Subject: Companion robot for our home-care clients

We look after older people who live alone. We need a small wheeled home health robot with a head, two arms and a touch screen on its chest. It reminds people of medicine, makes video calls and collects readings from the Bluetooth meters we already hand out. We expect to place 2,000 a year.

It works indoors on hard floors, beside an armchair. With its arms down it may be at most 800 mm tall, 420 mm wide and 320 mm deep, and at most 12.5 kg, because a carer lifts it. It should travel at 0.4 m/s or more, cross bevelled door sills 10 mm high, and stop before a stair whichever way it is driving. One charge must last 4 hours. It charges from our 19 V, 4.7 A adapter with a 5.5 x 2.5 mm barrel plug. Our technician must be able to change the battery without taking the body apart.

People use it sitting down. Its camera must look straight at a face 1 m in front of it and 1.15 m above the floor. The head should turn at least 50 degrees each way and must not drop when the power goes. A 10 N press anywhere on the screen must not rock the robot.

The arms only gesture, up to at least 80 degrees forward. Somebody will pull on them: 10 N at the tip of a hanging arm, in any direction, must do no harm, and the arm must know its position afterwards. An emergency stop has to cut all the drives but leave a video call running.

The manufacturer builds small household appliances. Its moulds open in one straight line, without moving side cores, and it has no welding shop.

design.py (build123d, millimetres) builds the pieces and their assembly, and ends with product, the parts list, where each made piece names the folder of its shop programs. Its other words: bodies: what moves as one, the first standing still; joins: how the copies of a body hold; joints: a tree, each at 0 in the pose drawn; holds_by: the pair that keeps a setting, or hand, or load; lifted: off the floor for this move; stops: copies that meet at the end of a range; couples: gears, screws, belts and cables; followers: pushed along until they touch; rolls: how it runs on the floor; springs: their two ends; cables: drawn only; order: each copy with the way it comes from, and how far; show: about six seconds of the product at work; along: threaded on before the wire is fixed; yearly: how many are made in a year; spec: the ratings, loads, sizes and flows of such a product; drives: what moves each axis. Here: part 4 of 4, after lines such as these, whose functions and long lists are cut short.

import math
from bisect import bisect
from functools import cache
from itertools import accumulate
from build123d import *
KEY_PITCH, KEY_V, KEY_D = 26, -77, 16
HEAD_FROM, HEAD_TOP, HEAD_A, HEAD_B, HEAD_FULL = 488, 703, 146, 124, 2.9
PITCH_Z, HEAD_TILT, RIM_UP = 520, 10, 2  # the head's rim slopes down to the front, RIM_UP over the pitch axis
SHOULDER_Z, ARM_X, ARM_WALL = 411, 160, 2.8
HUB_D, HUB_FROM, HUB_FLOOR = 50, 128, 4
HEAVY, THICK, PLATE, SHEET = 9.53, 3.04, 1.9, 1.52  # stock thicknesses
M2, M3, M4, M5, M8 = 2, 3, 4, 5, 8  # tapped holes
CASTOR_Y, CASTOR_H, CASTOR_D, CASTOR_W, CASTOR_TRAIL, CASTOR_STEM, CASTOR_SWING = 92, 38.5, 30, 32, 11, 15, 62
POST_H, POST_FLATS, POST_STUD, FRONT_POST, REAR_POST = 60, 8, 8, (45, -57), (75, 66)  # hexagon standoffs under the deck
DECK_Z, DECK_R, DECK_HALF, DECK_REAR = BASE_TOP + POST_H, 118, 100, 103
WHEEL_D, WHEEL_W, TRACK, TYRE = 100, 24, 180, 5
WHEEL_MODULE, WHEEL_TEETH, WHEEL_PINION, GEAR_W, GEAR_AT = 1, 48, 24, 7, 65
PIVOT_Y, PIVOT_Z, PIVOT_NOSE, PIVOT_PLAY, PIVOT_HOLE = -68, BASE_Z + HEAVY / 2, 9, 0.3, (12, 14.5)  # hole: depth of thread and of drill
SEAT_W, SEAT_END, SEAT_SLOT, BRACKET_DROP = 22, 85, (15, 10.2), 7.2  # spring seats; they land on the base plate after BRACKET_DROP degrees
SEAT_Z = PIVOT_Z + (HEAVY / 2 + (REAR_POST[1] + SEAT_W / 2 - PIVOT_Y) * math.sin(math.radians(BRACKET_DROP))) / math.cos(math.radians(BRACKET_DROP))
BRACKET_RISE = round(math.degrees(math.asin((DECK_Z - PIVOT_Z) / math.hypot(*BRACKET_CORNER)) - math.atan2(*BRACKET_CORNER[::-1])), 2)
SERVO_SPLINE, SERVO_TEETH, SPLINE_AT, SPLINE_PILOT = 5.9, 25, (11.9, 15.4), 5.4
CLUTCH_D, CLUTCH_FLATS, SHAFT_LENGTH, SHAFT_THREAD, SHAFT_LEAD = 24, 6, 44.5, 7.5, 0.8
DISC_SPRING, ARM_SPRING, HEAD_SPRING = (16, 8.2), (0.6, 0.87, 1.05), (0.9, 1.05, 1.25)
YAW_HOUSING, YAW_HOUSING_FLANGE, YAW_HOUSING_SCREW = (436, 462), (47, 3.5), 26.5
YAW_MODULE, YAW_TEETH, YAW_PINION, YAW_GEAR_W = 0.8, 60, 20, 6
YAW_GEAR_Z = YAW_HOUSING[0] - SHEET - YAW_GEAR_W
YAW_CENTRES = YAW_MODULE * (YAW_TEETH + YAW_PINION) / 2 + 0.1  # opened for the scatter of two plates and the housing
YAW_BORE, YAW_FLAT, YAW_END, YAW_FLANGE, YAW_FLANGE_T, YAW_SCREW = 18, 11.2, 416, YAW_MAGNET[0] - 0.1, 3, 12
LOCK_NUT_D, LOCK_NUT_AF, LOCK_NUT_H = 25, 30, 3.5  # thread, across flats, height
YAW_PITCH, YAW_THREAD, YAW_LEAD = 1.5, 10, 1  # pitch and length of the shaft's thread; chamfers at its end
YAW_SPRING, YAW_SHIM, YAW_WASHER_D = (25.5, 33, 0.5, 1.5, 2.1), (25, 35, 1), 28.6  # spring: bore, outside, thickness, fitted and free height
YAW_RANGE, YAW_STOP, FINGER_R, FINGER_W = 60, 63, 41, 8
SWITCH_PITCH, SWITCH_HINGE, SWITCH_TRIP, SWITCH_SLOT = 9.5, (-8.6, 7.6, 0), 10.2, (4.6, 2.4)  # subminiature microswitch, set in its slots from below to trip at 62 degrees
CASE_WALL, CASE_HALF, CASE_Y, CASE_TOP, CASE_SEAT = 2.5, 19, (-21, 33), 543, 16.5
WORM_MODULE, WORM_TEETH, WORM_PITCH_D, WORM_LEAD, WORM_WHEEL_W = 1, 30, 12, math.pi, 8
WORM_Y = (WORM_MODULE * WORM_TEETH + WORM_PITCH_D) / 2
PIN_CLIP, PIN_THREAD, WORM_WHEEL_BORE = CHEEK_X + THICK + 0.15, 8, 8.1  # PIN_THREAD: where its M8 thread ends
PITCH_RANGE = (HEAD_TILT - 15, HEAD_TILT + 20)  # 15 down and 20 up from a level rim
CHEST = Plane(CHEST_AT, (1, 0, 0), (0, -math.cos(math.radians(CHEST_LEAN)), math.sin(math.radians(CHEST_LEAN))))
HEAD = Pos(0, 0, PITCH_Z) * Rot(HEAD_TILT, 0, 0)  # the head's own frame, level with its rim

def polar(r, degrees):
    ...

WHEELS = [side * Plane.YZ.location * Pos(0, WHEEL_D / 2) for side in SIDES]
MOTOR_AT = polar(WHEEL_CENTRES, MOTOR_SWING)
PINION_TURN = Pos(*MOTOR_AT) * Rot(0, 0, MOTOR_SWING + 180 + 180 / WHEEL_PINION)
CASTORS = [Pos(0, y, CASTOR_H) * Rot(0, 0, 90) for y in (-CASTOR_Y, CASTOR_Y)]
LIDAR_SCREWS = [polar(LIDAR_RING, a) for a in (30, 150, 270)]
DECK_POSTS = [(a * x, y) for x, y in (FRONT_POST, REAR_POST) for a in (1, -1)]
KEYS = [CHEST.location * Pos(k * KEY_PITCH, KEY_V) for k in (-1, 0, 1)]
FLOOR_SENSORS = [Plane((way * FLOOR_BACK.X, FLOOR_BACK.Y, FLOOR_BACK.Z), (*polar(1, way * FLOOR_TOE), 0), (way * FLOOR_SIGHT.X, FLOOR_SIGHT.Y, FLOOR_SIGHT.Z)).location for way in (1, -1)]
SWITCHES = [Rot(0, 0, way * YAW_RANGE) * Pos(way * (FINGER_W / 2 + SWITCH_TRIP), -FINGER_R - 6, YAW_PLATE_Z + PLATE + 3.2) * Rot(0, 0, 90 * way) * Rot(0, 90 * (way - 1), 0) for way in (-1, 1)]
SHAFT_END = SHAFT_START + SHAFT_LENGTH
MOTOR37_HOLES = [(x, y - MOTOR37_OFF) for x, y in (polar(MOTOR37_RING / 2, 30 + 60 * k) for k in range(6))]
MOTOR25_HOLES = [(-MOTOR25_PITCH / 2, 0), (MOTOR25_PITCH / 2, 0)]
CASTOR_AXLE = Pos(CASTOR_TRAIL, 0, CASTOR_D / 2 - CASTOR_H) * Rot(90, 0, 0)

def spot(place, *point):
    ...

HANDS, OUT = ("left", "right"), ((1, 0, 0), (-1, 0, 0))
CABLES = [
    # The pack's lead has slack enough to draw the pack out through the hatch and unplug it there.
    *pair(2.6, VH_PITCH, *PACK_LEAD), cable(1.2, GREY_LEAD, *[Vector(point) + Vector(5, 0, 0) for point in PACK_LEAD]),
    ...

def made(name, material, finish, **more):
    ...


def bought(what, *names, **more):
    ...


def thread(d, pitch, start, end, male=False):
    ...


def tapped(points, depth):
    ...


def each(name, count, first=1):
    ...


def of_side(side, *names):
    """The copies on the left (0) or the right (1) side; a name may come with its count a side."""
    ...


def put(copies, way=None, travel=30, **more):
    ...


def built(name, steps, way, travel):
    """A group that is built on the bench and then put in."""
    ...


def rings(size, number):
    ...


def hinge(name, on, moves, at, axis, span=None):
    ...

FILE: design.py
WHITE, BLACK, SALMON, ZINC = "white plastic", "black plastic", "#f0928a plastic", "zinc steel"
STEEL, ALUMINIUM, TURNING_STEEL, NYLON, ACETAL = "steel DC01", "aluminium 5052-H32", "free-cutting steel 11SMnPb30", "PA6-GF30", "acetal (POM)"
WHEEL_MOTOR = "gear motor 37 x 70, 12 V, 50:1, 200 rpm, 0.28 N m at 0.9 A, 2 N m stalled, Hall encoder"
YAW_MOTOR = "gear motor 25 mm, 12 V, 150:1, 40 rpm, 0.25 N m at 0.19 A, 1 N m stalled, Hall encoder"
PITCH_MOTOR = "gear motor 25 mm, 12 V, 34:1, 230 rpm, 0.11 N m at 0.5 A, 0.46 N m stalled, Hall encoder"
SERVO = "metal-geared digital servo 40 x 20 x 38, continuous rotation, 25-tooth spline, 6 V 2.5 A stalled, 3.2 N m stalled"
CASTOR = "swivel castor with a pair of 30 mm wheels on one axle, hood ending at axle height, M8 x 15 stem, 15 kg"
KEY = "panel push button 16 mm, momentary, low head, 24 V 1 A"
STOP = "emergency stop button 16 mm, 30 mm head, twist release, 2 NC, 24 V 10 A"
JACK = "DC panel socket 5.5 x 2.5, M8, 24 V 5 A"
LIMIT = "lever limit switch 20 x 10 x 6.4, 24 V 5 A"
ABOVE, BELOW, FRONT, REAR = (0, 0, 1), (0, 0, -1), (0, -1, 0), (0, 1, 0)
CHEST_OUT, CHEST_IN = tuple(CHEST.z_dir), tuple(-CHEST.z_dir)
HEAD_UP, HEAD_DOWN, HEAD_BACK = (tuple(way) for way in (Plane(HEAD).z_dir, -Plane(HEAD).z_dir, Plane(HEAD).y_dir))


def wheel_module(side):
    """The steps that put one wheel and its motor into the bracket."""
    out, back = OUT[side], OUT[1 - side]
    own = lambda *names: of_side(side, *names)
    inward = lambda travel, then: [[back[0] * travel, 0, 0], then]
    return [
        put(own("Pivot bush"), back, 8),
        {"group": f"{HANDS[side]} wheel bearings", "steps": [put(own("Wheel housing")), put(rings(608, 2 * side + 1), back, 12), put(rings(608, 2 * side + 2), out, 12)]},
        put(f"@{HANDS[side]} wheel bearings", path=inward(12, [0, 0, -55])), put(own(("Wheel housing screw", 4)), out, 20),
        put(own("Axle"), out, 80), put(f"Axle clip-{2 * side + 1}", (0, -out[0], 0), 15),
        put(own("Wheel motor", "Wheel motor shaft"), path=inward(25, [0, back[0] * 75, 0])), put(own(("Wheel motor screw", 3)), out, 20), put(own("Wheel gear"), out, 45),
        *built(f"{HANDS[side]} pinion", [put(own("Wheel pinion")), put(own("Set screw"), tuple(Plane(WHEELS[side] * PINION_TURN).y_dir), 8)], out, 45),
        *built(f"{HANDS[side]} wheel", [put(own("Wheel hub")), put(own("Tyre"), out, 30)], out, 35), put(f"Axle clip-{2 * side + 2}", path=[[0, -out[0] * 12, 0], [out[0] * 12, 0, 0]])]


def flank_fittings(side):
    out, back = OUT[side], OUT[1 - side]
    own = lambda *names: of_side(side, *names)
    return built(f"{HANDS[side]} upright", [
        put(f"{HANDS[side].title()} upright-1"), put(own(("Upright nut", 2)), BELOW, 5), put(own(("Shoulder nut", 8))[:4], out, 5), put(own(("Shoulder nut", 8))[4:] + own(("Speaker nut", 2)), back, 5),
        put(own(("Rear nut", 2)), FRONT, 5), put(own("Speaker grommet"), out, 10),
        *built(f"{HANDS[side]} shoulder bearings", [put(own("Shoulder housing")), put(rings(608, 5 + 2 * side), back, 25), put(rings(608, 6 + 2 * side), out, 12), put(own("Arm sensor"), out, 12),
                                                    put(own("Shoulder shaft"), out, 35), put(own("Shoulder clip"), (0, -out[0], 0), 35)], out, 40),
        put(own(("Shoulder housing screw", 4)), out, 40),
        put(own("Servo", "Servo output"), back, 40), put(own("Clutch screw"), out, 50), put(own(("Servo washer", 4)), back, 30), put(own(("Servo screw", 4)), back, 35),
        *built(f"{HANDS[side]} speaker", [put(own("Speaker pod")), put(own("Speaker"), back, 55)], out, 40), put(own(("Speaker screw", 2)), out, 55),
    ], ABOVE, 40)


def arm(side):
    out, back = OUT[side], OUT[1 - side]
    own = lambda *names: of_side(side, *names)
    return [*built(f"{HANDS[side]} arm", [put(own("Outer arm shell")), put(own("Inner arm shell"), back, 15), put(own(("Arm screw", 3)), back, 35), put(own("Shoulder ring"), out, 15),
                                          put(own("Arm magnet"), back, 10)], out, 30),
            *[put(copy, out, 85) for copy in own("Clutch disc", ("Arm spring", 2), "Clutch washer", "Clutch nut", "Shoulder cap")]]


YAW_CLUTCH = ["Yaw washer-1", "Yaw gear-1", "Limit finger-1", "Yaw spring-1", "Yaw shim-1", "Yaw clutch nut-1"]
HEAD_CLUTCH = ["Worm wheel-1", "Clutch disc-3", *each("Head spring", 2), "Head clutch washer-1", "Head clutch nut-1"]
HEAD_SHELLS = ["Head plate-1", "Chin bowl-1", "Face shell-1", "Nape shell-1", "Visor-1", "Eye lens-1", "Eye board-1", "Camera-1",
               *each("Cheek screw", 4), *each("Bowl screw", 4), *each("Face screw", 2), *each("Nape nut", 2), *each("Nape screw", 2), *each("Eye screw", 2), *each("Camera screw", 2)]

product = {
    "name": "Home health companion robot",
    "yearly": 2000,
    "pieces": {
        **made("Front shell", "ABS V0", WHITE), **made("Rear shell", "ABS V0", WHITE), **made("Hatch", "ABS V0", WHITE), **made("Skirt", "ABS V0", SALMON),  # round the pack and the power board
        **made("Face shell", "ABS", WHITE), **made("Nape shell", "ABS", WHITE), **made("Chin bowl", "ABS", BLACK), **made("Neck cover", "ABS", BLACK), **made("Collar", "ABS", BLACK),
        **made("Visor", "PC", BLACK), **made("Eye lens", "PC", "#ffbe6e plastic"), **made("Scanner window", "PC", BLACK),
        **made("Chest glass", "acrylic", BLACK), **made("Brow panel", "acrylic", SALMON), **made("Sensor window", "acrylic", BLACK), **made("Speaker pod", "ABS", "#6cc4e6 plastic"),
        **made("Inner arm shell", "ABS", WHITE), **made("Outer arm shell", "ABS", WHITE), **made("Shoulder ring", "ABS", SALMON), **made("Shoulder cap", "TPE", WHITE),
        **made("Base plate", "mild steel S235", ZINC), **made("Front weight", "mild steel S235", ZINC), **made("Wheel spring", "spring steel", ZINC), **made("Wheel bracket", STEEL, ZINC), **made("Deck", STEEL, ZINC),
        **made("Battery strap", STEEL, ZINC), **made("Left upright", STEEL, ZINC), **made("Right upright", STEEL, ZINC), **made("Cross brace", STEEL, ZINC),
        **made("Screen bracket", ALUMINIUM, "aluminium"), **made("Neck plate", STEEL, ZINC), **made("Yaw motor plate", STEEL, ZINC), **made("Limit finger", STEEL, ZINC),
        **made("Head cheek", STEEL, ZINC), **made("Head plate", ALUMINIUM, "aluminium"), **made("Clutch disc", STEEL, ZINC), **made("Yaw washer", STEEL, ZINC),
        **made("Floor bracket", STEEL, ZINC), **made("Cliff bracket", STEEL, ZINC), **made("Switch nut", STEEL, ZINC), **made("Foam pad", "foam", "dark grey plastic"),
        **made("Wheel housing", NYLON, BLACK), **made("Yaw housing", NYLON, BLACK), **made("Shoulder housing", NYLON, BLACK), **made("Wheel hub", NYLON, "grey plastic"), **made("Tyre", "rubber NR", "black rubber"),
        **made("Lower gear case", NYLON, "grey plastic"), **made("Upper gear case", NYLON, "grey plastic"),
        **made("Wheel gear", ACETAL, WHITE), **made("Wheel pinion", "brass C360", "brass"), **made("Yaw gear", ACETAL, WHITE), **made("Yaw pinion", "brass C360", "brass"),
        **made("Worm wheel", ACETAL, WHITE), **made("Worm", "brass C360", "brass"), **made("Yaw sleeve", "aluminium 6061-T6", "aluminium"),
        **made("Yaw shaft", "aluminium 6061-T6", "aluminium", threads=[thread(LOCK_NUT_D, YAW_PITCH, (0, 0, YAW_END), (0, 0, YAW_END + YAW_THREAD), True)]),
        **made("Axle", TURNING_STEEL, "blackened steel"), **made("Pillar", TURNING_STEEL, "blackened steel"),
        **made("Pitch pin", TURNING_STEEL, "blackened steel", threads=[thread(M8, 1.25, (0, 0, PIN_THREAD), (0, 0, CASE_SEAT), True)]),
        **made("Shoulder shaft", TURNING_STEEL, "blackened steel", threads=[thread(M8, 1.25, (0, 0, SHAFT_END - SHAFT_THREAD), (0, 0, SHAFT_END), True)]),
        **made("Power board", "FR4", "green plastic"), **made("Motor board", "FR4", "green plastic"), **made("Eye board", "FR4", "green plastic"),

        **bought(WHEEL_MOTOR, "Wheel motor", material="steel", finish=ZINC, grams=195, threads=tapped(MOTOR37_HOLES, -4.5)),
        **bought(WHEEL_MOTOR, "Wheel motor shaft", material="steel", finish="steel", grams=7),
        **bought(YAW_MOTOR, "Yaw motor", material="steel", finish=ZINC, grams=98, threads=tapped(MOTOR25_HOLES, -4.5)),
        **bought(YAW_MOTOR, "Yaw motor shaft", material="steel", finish="steel", grams=2),
        **bought(PITCH_MOTOR, "Pitch motor", material="steel", finish=ZINC, grams=95, threads=tapped(MOTOR25_HOLES, -4.5)),
        **bought(PITCH_MOTOR, "Pitch motor shaft", material="steel", finish="steel", grams=2),
        **bought(SERVO, "Servo", material="pa6, glass-filled", finish=BLACK, grams=63),
        **bought(SERVO, "Servo output", material="brass", finish="brass", grams=1, threads=[thread(M3, 0.5, (0, 0, SPLINE_AT[1]), (0, 0, 10.6))]),
        **bought(CASTOR, "Castor stem", material="zinc steel", finish=ZINC, grams=15, threads=[thread(8, 1.25, (0, 0, 0), (0, 0, CASTOR_STEM), True)]),
        **bought(CASTOR, "Castor hood", "Castor wheels", material="pa6", finish=BLACK, grams=10),
        **bought("lithium-ion pack 4S3P 18650, 14.4 V 7.8 Ah, with protection board, balancer, 10k thermistor, keyed socket and finger loop", "Battery", material="cells in shrink sleeve", finish="blue plastic", grams=620),
        **bought("360 degree laser scanner, 5 V 2 W, 70 x 41", "Laser scanner", material="ABS", finish=BLACK, grams=190, threads=tapped(LIDAR_SCREWS, 6)),
        **bought("infrared proximity sensor with a switching output, 0.5 to 5 cm, 5 V", "Cliff sensor", material="ABS", finish=BLACK, grams=3),
        **bought("infrared distance sensor 10 to 80 cm, 5 V", "Floor sensor", material="ABS", finish=BLACK, grams=3.6),
        **bought("electret microphone capsule 6 x 2.7, -42 dB, in a rubber boot", "Microphone", material="rubber", finish="black rubber", grams=0.5),
        **bought("7.5 inch touch display module, 5 V 2.5 W", "Display", material="glass", finish="#c4ecfa plastic", grams=260),
        **bought("Android main board with heat sink, Wi-Fi, Bluetooth, inertial sensor, microphone inputs and audio amplifier, 5 V 6 W", "Main board", material="FR4", finish="green plastic", grams=110),
        **bought("ultrasonic ranging module 40 kHz, 5 V", "Sonar", material="FR4", finish=BLACK, grams=9),
        **bought("infrared presence and temperature sensor module, 5 V", "Brow sensor", material="ABS", finish="dark grey plastic", grams=6),
        **bought("USB camera module, 5 V", "Camera", material="FR4", finish="dark grey plastic", grams=6),
        **bought("magnetic angle sensor module, 5 V", "Angle sensor", material="FR4", finish="green plastic", grams=1),
        **bought("magnetic angle sensor module, off axis, 5 V", "Arm sensor", "Yaw sensor", material="FR4", finish="green plastic", grams=1),
        **bought("ring magnet 40 x 30 x 4, bonded neodymium, magnetised across", "Arm magnet", material="bonded neodymium", finish="dark grey plastic", grams=13),
        **bought("ring magnet 56 x 44 x 3, bonded neodymium, magnetised across", "Yaw magnet", material="bonded neodymium", finish="dark grey plastic", grams=17),
        **bought(LIMIT, "Limit switch", material="pbt", finish=BLACK, grams=1.7),
        **bought(LIMIT, "Switch lever", material="stainless steel 301", finish="stainless steel", grams=0.15),
        **bought("flat 40 mm loudspeaker, 8 ohm, 1 W", "Speaker", material="zinc steel", finish=BLACK, grams=11),
        **bought(KEY, "Key body", material="stainless steel 304", finish="stainless steel", grams=12, threads=[thread(KEY_D, 1, (0, 0, 0), (0, 0, -15), True)]),
        **bought(KEY, "Key button", material="PC", finish=BLACK, grams=0.5),
        **bought(KEY, "Key nut", material="nickel brass", finish="nickel", grams=2.4, threads=[thread(KEY_D, 1, (0, 0, 0), (0, 0, 3))]),
        **bought(STOP, "Stop button body", material="pa6", finish="yellow plastic", grams=10, threads=[thread(16, 1, (0, 0, 0), (0, 0, -10), True)]),
        **bought(STOP, "Stop button head", material="pa6", finish="red plastic", grams=6),
        **bought(STOP, "Stop button nut", material="pa6", finish="grey plastic", grams=1.5, threads=[thread(16, 1, (0, 0, 0), (0, 0, 4))]),
        **bought("snap-in rocker switch 19 x 13, 24 V 10 A", "Power switch", material="pa6", finish=BLACK, grams=4),
        **bought(JACK, "Charging jack", material="brass", finish="nickel", grams=3, threads=[thread(8, 1, (0, 0, 0), (0, 0, -8), True)]),
        **bought(JACK, "Jack nut", material="brass", finish="nickel", grams=1, threads=[thread(8, 1, (0, 0, 0), (0, 0, 2))]),
        **bought("open grommet for a 20 mm hole in 3 mm sheet", "Grommet", material="rubber", finish="black rubber", grams=0.9),
        **bought("cable tie 2.5 x 100, nylon, 80 N", "Loom tie", material="pa6", finish=WHITE, grams=0.2, flexible=True),
        **bought("open grommet for an 18 mm hole in 1.5 mm sheet, bore 14", "Speaker grommet", material="rubber", finish="black rubber", grams=1),
        **bought("hexagon standoff M5 x 60, male-female, 8 across flats, steel", "Deck post", material="zinc steel", finish=ZINC, grams=25,
                 threads=[thread(M5, 0.8, (0, 0, 0), (0, 0, -POST_STUD), True), thread(M5, 0.8, (0, 0, POST_H), (0, 0, POST_H - 12))]),
        **bought("shoulder screw 6 x 10, M5, ISO 7379, 12.9", "Pivot screw", material="alloy steel 12.9", finish="blackened steel", grams=5.9, threads=[thread(M5, 0.8, (0, 0, -2.4), (0, 0, -9.5), True)]),
        **bought("flanged plain bush 6 x 8 x 4, flange 12, plastic", "Pivot bush", material="filled pa6 with solid lubricant", finish="dark grey plastic", grams=0.22),
        **bought(f"wave spring washer 25.5 x 33 x 0.5, four waves, 210 N, free height {YAW_SPRING[4]}", "Yaw spring", material="spring steel", finish="blackened spring steel", grams=1.4, flexible=True),
        **bought("shim ring DIN 988 25 x 35 x 1", "Yaw shim", material="steel", finish="steel", grams=3.7),
        **bought("hex lock nut M25x1.5, 30 across flats, 3.5 high", "Yaw clutch nut", material="brass", finish="nickel", grams=9.5, threads=[thread(LOCK_NUT_D, YAW_PITCH, (0, 0, 0), (0, 0, LOCK_NUT_H))]),
        **bought(f"disc spring DIN 2093 B, 16 x 8.2 x 0.6, 410 N, free height {ARM_SPRING[2]}", "Arm spring", material="spring steel 51CrV4", finish="blackened spring steel", grams=0.7, flexible=True),
        **bought(f"disc spring DIN 2093 A, 16 x 8.2 x 0.9, 1010 N, free height {HEAD_SPRING[2]}", "Head spring", material="spring steel 51CrV4", finish="blackened spring steel", grams=1.05, flexible=True),
        **bought("DIN6799 6", "Axle clip", "Shoulder clip"), **bought("DIN6799 4", "Pin clip"),
        **bought("MAGNET 4x2", "Angle magnet"),  # magnetised across its diameter
        **bought("BEARING 608", "Inner ring 608", "Outer ring 608"), **bought("BEARING 6805", "Inner ring 6805", "Outer ring 6805"), **bought("BEARING 686", "Inner ring 686", "Outer ring 686"),
        **bought("CLINCH M4", "Upright nut"), **bought("STANDOFF M3x8", "Standoff"),
        **bought("CLINCH M3", "Shoulder nut", "Speaker nut", "Rear nut", "Brace nut", "Neck plate nut", "Nape nut"),
        # Set screws, nuts, castor stems and all machine screws but those of the outer covers go in with medium thread lock. Clutch nuts are set by the torque at which they slip.
        **bought("ISO4035 M8", "Clutch nut", "Head clutch nut"), **bought("ISO7089 M8", "Clutch washer", "Head clutch washer"),
        **bought("ISO7089 M3", "Servo washer"), **bought("ISO4026 M3x4", "Set screw"), **bought("ISO4762 M3x45", "Clutch screw"), **bought("ISO7045 M2x10", "Switch screw"),
        **bought("ISO7045 M3x5", "Floor sensor screw", "Brace screw", "Yaw motor screw", "Cheek screw"),
        **bought("ISO7045 M3x6", "Cliff screw", "Cliff bracket screw", "Wheel motor screw", "Speaker screw", "Servo screw", "Shoulder housing screw", "Collar screw", "Nape screw", "Rear screw", "Board screw", "Pitch motor screw"),
        **bought("ISO7045 M3x8", "Skirt screw", "Scanner screw", "Yaw housing screw", "Neck screw"),
        **bought("ISO7045 M4x6", "Upright screw"), **bought("ISO7045 M4x8", "Pillar screw", "Neck plate screw"), **bought("ISO7045 M5x12", "Deck screw", "Strap screw"), **bought("ISO7045 M5x16", "Front weight screw"),
        **bought("TAPPING 2.9x9.5", "Wheel housing screw", "Floor bracket screw", "Arm screw", "Gear case screw", "Bowl screw", "Face screw", "Front screw", "Screen screw", "Hatch screw"),
        **bought("TAPPING 2.2x6.5", "Eye screw", "Camera screw", "Sonar screw"),
    },
    "bodies": {
        "frame": [],
        "wheel bracket": ["Wheel bracket-1", *each("Pivot bush", 2), *each("Wheel housing", 2), *each("Wheel housing screw", 8), *each("Outer ring 608", 4), *each("Wheel motor", 2), *each("Wheel motor screw", 6)],
        **{f"{hand} wheel": of_side(side, "Axle", "Wheel gear", "Wheel hub", "Tyre", ("Axle clip", 2), ("Inner ring 608", 2)) for side, hand in enumerate(HANDS)},
        **{f"{hand} wheel motor": of_side(side, "Wheel motor shaft", "Wheel pinion", "Set screw") for side, hand in enumerate(HANDS)},
        **{f"{end} castor{part}": [f"Castor {piece}-{k}"] for k, end in ((1, "front"), (2, "rear")) for part, piece in (("", "hood"), (" wheels", "wheels"))},
        **{f"{hand} arm": [*each("Inner ring 608", 2, 5 + 2 * side), *of_side(side, "Servo output", "Shoulder shaft", "Shoulder clip", "Clutch disc", ("Arm spring", 2), "Clutch washer", "Clutch nut", "Clutch screw",
                           "Arm magnet", "Inner arm shell", "Outer arm shell", ("Arm screw", 3), "Shoulder ring", "Shoulder cap")] for side, hand in enumerate(HANDS)},
        "neck": ["Yaw shaft-1", "Yaw sleeve-1", "Yaw magnet-1", *YAW_CLUTCH, "Neck cover-1", "Lower gear case-1", "Upper gear case-1", "Pitch motor-1", "Angle sensor-1",
                 *each("Inner ring 6805", 2), *each("Outer ring 686", 2), *each("Neck screw", 4), *each("Gear case screw", 4), *each("Pitch motor screw", 2)],
        **{f"key {k}": [f"Key button-{k}"] for k in (1, 2, 3)},
        **{f"switch lever {k}": [f"Switch lever-{k}"] for k in (1, 2)},
        "yaw motor": ["Yaw motor shaft-1", "Yaw pinion-1", "Set screw-3"],
        "worm": ["Pitch motor shaft-1", "Worm-1"],
        "head": ["Pitch pin-1", *HEAD_CLUTCH, "Angle magnet-1", *each("Inner ring 686", 2), *each("Head cheek", 2), *each("Pin clip", 2), *HEAD_SHELLS],
    },
    "joins": [
        *[[bush, "Wheel bracket-1", "press"] for bush in each("Pivot bush", 2)],
        *[[nut, f"{HANDS[side].title()} upright-1", "press"] for side in (0, 1) for nut in of_side(side, ("Upright nut", 2), ("Shoulder nut", 8), ("Speaker nut", 2), ("Rear nut", 2))],
        *[[nut, sheet, "press"] for name, count, sheet in (("Brace nut", 4, "Cross brace-1"), ("Neck plate nut", 7, "Neck plate-1"), ("Nape nut", 2, "Head plate-1")) for nut in each(name, count)],
        *[[standoff, "Cross brace-1" if k < 10 else "Screen bracket-1", "press"] for k, standoff in enumerate(each("Standoff", 14))],
        *[[ring, f"Wheel housing-{side + 1}", "press"] for side in (0, 1) for ring in of_side(side, ("Outer ring 608", 2))],
        *[[ring, f"Shoulder housing-{side + 1}", "press"] for side in (0, 1) for ring in each("Outer ring 608", 2, 5 + 2 * side)],
        *[[ring, "Yaw housing-1", "press"] for ring in each("Outer ring 6805", 2)],
        *[[f"{a}-{k}", f"{b}-{k}", how] for k in (1, 2) for a, b, how in (
            ("Tyre", "Wheel hub", "glue"), ("Speaker", "Speaker pod", "glue"), ("Shoulder ring", "Outer arm shell", "glue"), ("Shoulder cap", "Outer arm shell", "snap"),
            ("Arm magnet", "Inner arm shell", "glue"), ("Arm sensor", "Shoulder housing", "glue"))],
        *[[microphone, "Chest glass-1", "glue"] for microphone in each("Microphone", 2)],
        ["Angle magnet-1", "Pitch pin-1", "glue"], ["Angle sensor-1", "Neck cover-1", "glue"], ["Yaw magnet-1", "Yaw shaft-1", "glue"], ["Yaw sensor-1", "Collar-1", "glue"],
        ["Visor-1", "Face shell-1", "glue"], ["Eye lens-1", "Visor-1", "glue"], ["Brow sensor-1", "Sensor window-1", "glue"],
        *[[panel, "Front shell-1", "glue"] for panel in ("Chest glass-1", "Brow panel-1", "Sensor window-1", "Scanner window-1")],
        ["Foam pad-1", "Battery strap-1", "glue"], ["Foam pad-2", "Screen bracket-1", "glue"], ["Power switch-1", "Rear shell-1", "snap"],
    ],
    "joints": [
        hinge("suspension", "frame", "wheel bracket", (0, PIVOT_Y, PIVOT_Z), OUT[0], (-BRACKET_DROP, BRACKET_RISE)) | {"holds_by": "load", "lifted": True},  # the wheels hang when the body is lifted
        *[hinge(f"{hand} wheel", "wheel bracket", f"{hand} wheel", (OUT[side][0] * TRACK / 2, 0, WHEEL_D / 2), OUT[0]) for side, hand in enumerate(HANDS)],
        *[hinge(f"{hand} wheel motor", "wheel bracket", f"{hand} wheel motor", (WHEELS[side] * Pos(*MOTOR_AT, GEAR_AT)).position, OUT[0]) for side, hand in enumerate(HANDS)],
        *[hinge(f"{end} castor", "frame", f"{end} castor", place.position, ABOVE) for end, place in zip(("front", "rear"), CASTORS)],
        *[hinge(f"{end} castor wheels", f"{end} castor", f"{end} castor wheels", (place * CASTOR_AXLE).position, OUT[0]) for end, place in zip(("front", "rear"), CASTORS)],
        *[hinge(f"{hand} shoulder", "frame", f"{hand} arm", (OUT[side][0] * HUB_FROM, 0, SHOULDER_Z), OUT[1], (-20, 90)) for side, hand in enumerate(HANDS)],
        hinge("head yaw", "frame", "neck", (0, 0, YAW_HOUSING[1]), ABOVE, (-YAW_RANGE, YAW_RANGE)),
        hinge("yaw motor", "frame", "yaw motor", (0, YAW_CENTRES, YAW_GEAR_Z), ABOVE),
        hinge("head pitch", "neck", "head", (0, 0, PITCH_Z), OUT[1], PITCH_RANGE),
        hinge("worm", "neck", "worm", (0, WORM_Y, PITCH_Z), ABOVE),
        *[hinge(f"switch lever {k}", "frame", f"switch lever {k}", spot(place, *SWITCH_HINGE), -Plane(place).z_dir, (0, 10.5)) for k, place in enumerate(SWITCHES, 1)],
        *[{"name": f"key {k}", "type": "slide", "on": "frame", "moves": f"key {k}", "at": list(place.position), "axis": list(CHEST_IN), "range": [0, 2.5]} for k, place in enumerate(KEYS, 1)],
    ],
    "stops": [{"joint": "suspension", "at": -BRACKET_DROP, "between": ["Wheel bracket-1", "Base plate-1"]}, {"joint": "suspension", "at": BRACKET_RISE, "between": ["Wheel bracket-1", "Deck-1"]}],
    "springs": [{"copy": f"Wheel spring-{k}", "from": ["wheel bracket", [x, y, SEAT_Z + THICK]], "to": ["frame", [x, y, DECK_Z]]} for k, (x, y) in enumerate(DECK_POSTS[2:], 1)],
    "couples": [
        *[{"follows": f"{hand} wheel motor", "drive": f"{hand} wheel", "ratio": -WHEEL_TEETH / WHEEL_PINION, "between": of_side(side, "Wheel pinion", "Wheel gear")} for side, hand in enumerate(HANDS)],
        {"follows": "yaw motor", "drive": "head yaw", "ratio": -YAW_TEETH / YAW_PINION, "between": ["Yaw pinion-1", "Yaw gear-1"]},
        {"follows": "worm", "drive": "head pitch", "ratio": WORM_TEETH, "between": ["Worm-1", "Worm wheel-1"]},
    ],
    "followers": [{"joint": f"switch lever {k}", "between": [f"Switch lever-{k}", "Limit finger-1"], "toward": -1} for k in (1, 2)],
    # Peaks are set by the bridges' current limits (wheels, yaw, pitch) and by the slip clutch (shoulders).
    "drives": [
        *[{"joint": f"{hand} wheel", "by": of_side(side, "Wheel motor", "Wheel motor shaft"), "rated": 0.5, "peak": 1.5, "speed": 570} for side, hand in enumerate(HANDS)],
        *[{"joint": f"{hand} shoulder", "by": of_side(side, "Servo", "Servo output"), "rated": 0.8, "peak": 1.5, "speed": 60} for side, hand in enumerate(HANDS)],
        {"joint": "head yaw", "by": ["Yaw motor-1", "Yaw motor shaft-1"], "rated": 0.6, "peak": 1.4, "speed": 60},
        {"joint": "head pitch", "by": ["Pitch motor-1", "Pitch motor shaft-1"], "rated": 1.0, "peak": 1.4, "speed": 40},
    ],
    "rolls": {"along": list(FRONT), "wheels": [["left wheel", "Tyre-1"], ["right wheel", "Tyre-2"], ["front castor wheels", "Castor wheels-1"], ["rear castor wheels", "Castor wheels-2"]]},
    # Rails. Pack: 14.4 V, through a 10 A fuse and the rocker switch. Ground is tied to the frame at the power board's screws.
    #   Charging: 19 V 4.7 A adapter, jack, 5 A fuse and the power board's BQ24650, which gives 2 A up to 16.8 V, ends the charge at 0.2 A, and waits unless the pack's thermistor reads 0 to 45 C.
    #     A suppressor behind the fuse shorts a reversed adapter.
    #     Power path: the adapter feeds the rocker switch through a diode of its own and turns off a MOSFET between pack and switch, so the charger's shunt carries the pack's current alone.
    #   +12V 5 A (power board, behind the stop button): "drive" cable to the four DRV8871 bridges of the motor board. It is off while the adapter is plugged in.
    #   +6V 5 A (power board, behind the stop button): "drive" cable, and on through a 2 A resettable fuse to each shoulder servo.
    #   +5V 5 A (power board, stays on when the stop button is pressed): through 4 A and the "main" cable to the main board.
    #   Standby, 12 to 19 V (behind the rocker switch, ahead of the stop button): through 0.75 A and the "logic" cable to the motor board, where it meets +12V behind a diode each
    #     and feeds that board's 5 V 1 A converter. "logic" also tells the controller the supply's voltage and the state of stop button, adapter
    #     and charger, and lets it hold the charger off, which it does after 6 hours.
    #     The 5 V that leaves the motor board has resettable fuses of its own: 0.35 A through the neck, 0.5 A to the other sensors.
    # Motor board. Wheel motors: bridges U2 and U3, limited to 2.3 A; when relay K1 drops, it brakes each through 10 ohms. Its coil is fed through the stop button's second contact
    #   and the "logic" cable, and is also cut when +12V falls under 10.8 V (fuse, rocker, pack cut-out), which is more than the rolling motors feed back.
    #   Yaw and pitch motors: bridges U4 and U5, limited to 0.32 and 0.64 A. Each has a six-core cable that also carries its encoder; the worm holds the head.
    #   Servos: 2.5 A each, speed pulses from the controller, which closes their loops on the arm sensors.
    #   Limit switches and the cliff, floor, arm, yaw and angle sensors go to its inputs, the eye board (two twin leads) to 5 V and two PWM outputs, "host" to its serial port.
    #   It speeds up and brakes at 1.4 m/s2, half of what lifts a castor in a stop: 115 mm from 0.5 m/s, of the floor sensors' 330.
    #   It backs, and creeps where they are blocked, at 0.1 m/s: 6 mm, of the cliff sensors' 27.
    # Main board: display, speakers, microphones, three keys, brow sensor, sonar, laser scanner and camera, each on a cable of its own. There is no fan.
    #   Once a call or reminder is over, it has the robot driven out of the armchair's reach.
    # A lead is threaded by its smaller plug (PH, six poles at most, 14.6 across), which passes the 17 mm deck grommets and the 18 mm yaw shaft; a speaker's passes its 14 mm grommet.
    "cables": CABLES,
    "order": [
        put("Base plate-1"), put("Front weight-1", ABOVE), put(each("Front weight screw", 2), ABOVE, 20), *[put([f"Castor {part}-{k}" for part in ("stem", "hood", "wheels")], BELOW) for k in (1, 2)],

        *built("drive", [put("Wheel bracket-1"), *wheel_module(0), *wheel_module(1)], ABOVE, 70), *[put(of_side(side, "Pivot screw"), OUT[side], 30) for side in (0, 1)],
        put(each("Cliff bracket", 2), BELOW), put(each("Cliff bracket screw", 4), BELOW, 15), put(each("Cliff sensor", 8), BELOW), put(each("Cliff screw", 16), BELOW, 15),
        put(each("Deck post", 4), ABOVE, 70), put(each("Wheel spring", 2), ABOVE, 50),
        *built("deck", [put("Deck-1"), put(each("Grommet", 2), ABOVE, 10), put("Laser scanner-1", ABOVE), put(each("Scanner screw", 3), BELOW, 15)], ABOVE, 30), put(each("Deck screw", 2), ABOVE, 50),
        *flank_fittings(0), *flank_fittings(1), put(each("Upright screw", 4), ABOVE, 15),
        put("Battery-1", ABOVE), *built("strap", [put("Battery strap-1"), put("Foam pad-1", BELOW, 50)], ABOVE, 50), put(each("Strap screw", 2), ABOVE, 50),
        *built("electronics", [put("Cross brace-1"), *[put(of_side(side, ("Brace nut", 2)), OUT[1 - side], 5) for side in (0, 1)],
                               put(each("Standoff", 6), FRONT, 12), put(each("Standoff", 4, 7), REAR, 12), put("Power board-1", REAR), put("Motor board-1", FRONT),
                               put(each("Board screw", 6), REAR, 15), put(each("Board screw", 4, 7), FRONT, 15)], FRONT, 110),
        put(of_side(0, ("Brace screw", 2)), OUT[0], 15), put(of_side(1, ("Brace screw", 2)), OUT[1], 15),
        put("Skirt-1", BELOW, 120), put(each("Skirt screw", 4), BELOW, 50),
        *built("neck plate", [put("Neck plate-1"), put(each("Neck plate nut", 7), BELOW, 5),
                              put("Yaw housing-1", ABOVE), put(each("Yaw housing screw", 4), ABOVE), put(rings(6805, 2), ABOVE, 12), put("Yaw sleeve-1", BELOW), put(rings(6805, 1), BELOW, 12),
                              put(each("Pillar", 4), BELOW, 12), put(each("Pillar screw", 4), ABOVE, 15),
                              *built("collar", [put("Collar-1"), put("Yaw sensor-1", BELOW, 25)], ABOVE, 30), put(each("Collar screw", 3), ABOVE, 40)], ABOVE, 40),
        put(each("Neck plate screw", 4), ABOVE, 15),
        *built("neck", [
            put("Yaw shaft-1"), put("Neck cover-1", ABOVE), put("Lower gear case-1", ABOVE, 70), put(each("Neck screw", 4), ABOVE, 60), put("Yaw magnet-1", BELOW, 60),
            *built("pitch pin", [put("Pitch pin-1"), *[put(copy, OUT[0], 40) for copy in HEAD_CLUTCH], put(rings(686, 1), OUT[0], 15), put(rings(686, 2), OUT[1], 15), put("Head cheek-1", OUT[0], 10),
                                 put("Head cheek-2", OUT[1], 10), put(each("Pin clip", 2), HEAD_DOWN, 15), put("Angle magnet-1", OUT[0], 5)], ABOVE, 30),
            put("Angle sensor-1", REAR, 20), put("Worm-1", ABOVE, 40, lead=WORM_LEAD, at=[0, WORM_Y, PITCH_Z]),
            *built("pitch motor", [put("Upper gear case-1"), put(["Pitch motor-1", "Pitch motor shaft-1"], ABOVE, 20), put(each("Pitch motor screw", 2), BELOW)], ABOVE, 30),
            put(each("Gear case screw", 4), ABOVE), *built("head plate", [put("Head plate-1"), put(each("Nape nut", 2), FRONT, 5)], HEAD_UP, 100),
            put(each("Cheek screw", 4), HEAD_UP, 15), put("Chin bowl-1", HEAD_DOWN, 120), put(each("Bowl screw", 4), HEAD_UP, 15),
        ], ABOVE, 60),
        *[put(copy, BELOW) for copy in YAW_CLUTCH],
        *built("yaw drive", [put("Yaw motor plate-1"), put(["Yaw motor-1", "Yaw motor shaft-1"], BELOW, 20), put(each("Yaw motor screw", 2), ABOVE, 15),
                             *built("yaw pinion", [put("Yaw pinion-1"), put("Set screw-3", (*polar(1, 90 + 180 / YAW_PINION), 0), 8)], ABOVE, 15),
                             *[put(of_side(side, "Limit switch", "Switch lever"), ABOVE, 10) for side in (0, 1)], put(each("Switch nut", 2), ABOVE, 10), put(each("Switch screw", 4), BELOW, 15)], BELOW, 30),
        put(each("Pillar screw", 4, 5), BELOW, 15), put("Loom tie-1", in_place="tied"),
        *built("chest", [
            put("Front shell-1"), put("Scanner window-1", FRONT),
            *built("glass", [put("Chest glass-1"), *[put([f"Key body-{k}", f"Key button-{k}"], CHEST_OUT, 35) for k in (1, 2, 3)], put(each("Key nut", 3), CHEST_IN, 30),
                             put(each("Microphone", 2), CHEST_IN, 10)], CHEST_OUT, 40),
            put("Brow panel-1", CHEST_OUT, 10), *built("brow sensor", [put("Sensor window-1"), put("Brow sensor-1", CHEST_IN, 10)], CHEST_OUT, 20),
            put("Sonar-1", REAR), put(each("Sonar screw", 2), REAR, 15), put("Display-1", path=[list(-CHEST.z_dir * 3), [0, 80, 0]]),
            *built("computer", [put("Screen bracket-1"), put(each("Standoff", 4, 11), CHEST_OUT, 12), put("Foam pad-2", CHEST_OUT, 10), put("Main board-1", CHEST_IN, 10), put(each("Board screw", 4, 11), CHEST_IN, 15)], REAR, 100),
            put(each("Screen screw", 4), REAR, 15),
            *built("floor sensors", [put("Floor bracket-1"), *[put(copies, tuple(Plane(place).z_dir), 15) for side, place in enumerate(FLOOR_SENSORS)
                                                               for copies in (of_side(side, "Floor sensor"), of_side(side, ("Floor sensor screw", 2)))]], REAR, 110),
            put(each("Floor bracket screw", 2), REAR, 15),
        ], FRONT, 150),
        put(each("Front screw", 4), REAR, 15),
        *built("back", [put("Rear shell-1"), put(["Stop button body-1", "Stop button head-1"], REAR, 50), put("Stop button nut-1", FRONT), put("Power switch-1", REAR, 40),
                        put("Charging jack-1", REAR, 35), put("Jack nut-1", FRONT, 15)], REAR, 150),
        put(each("Rear screw", 4), REAR, 50), put("Hatch-1", REAR, 40), put(each("Hatch screw", 2), REAR),
        *built("face", [put("Face shell-1"), *built("visor", [put("Visor-1"), put("Eye lens-1", REAR, 40)], FRONT, 50), put("Eye board-1", REAR, 80), put(each("Eye screw", 2), REAR, 15),
                        put("Camera-1", REAR), put(each("Camera screw", 2), REAR, 15)], FRONT, 140),
        put(each("Face screw", 2), REAR, 15), put("Nape shell-1", HEAD_BACK, 140), put(each("Nape screw", 2), REAR, 40),
        *arm(0), *arm(1),
    ],
    "show": [
        {"move": {"roll": 250}, "seconds": 1.4},
        {"move": {"head pitch": 26, "right shoulder": 85}, "seconds": 1.4},
        {"light": True, "seconds": 0.4},
        {"move": {"head pitch": 10, "head yaw": 55, "right shoulder": 30, "left shoulder": 60}, "seconds": 1.2},
        {"move": {"head yaw": -45, "right shoulder": 60, "left shoulder": -15}, "seconds": 1.7},
        {"move": {"head pitch": 0, "head yaw": 0, "right shoulder": 0, "left shoulder": 0}, "seconds": 1.1},
    ],
    "spec": {"size": [365, 282, HEAD_TOP], "grams": 11600, "volts": 14.4, "watts": 22, "run_hours": 4},
}
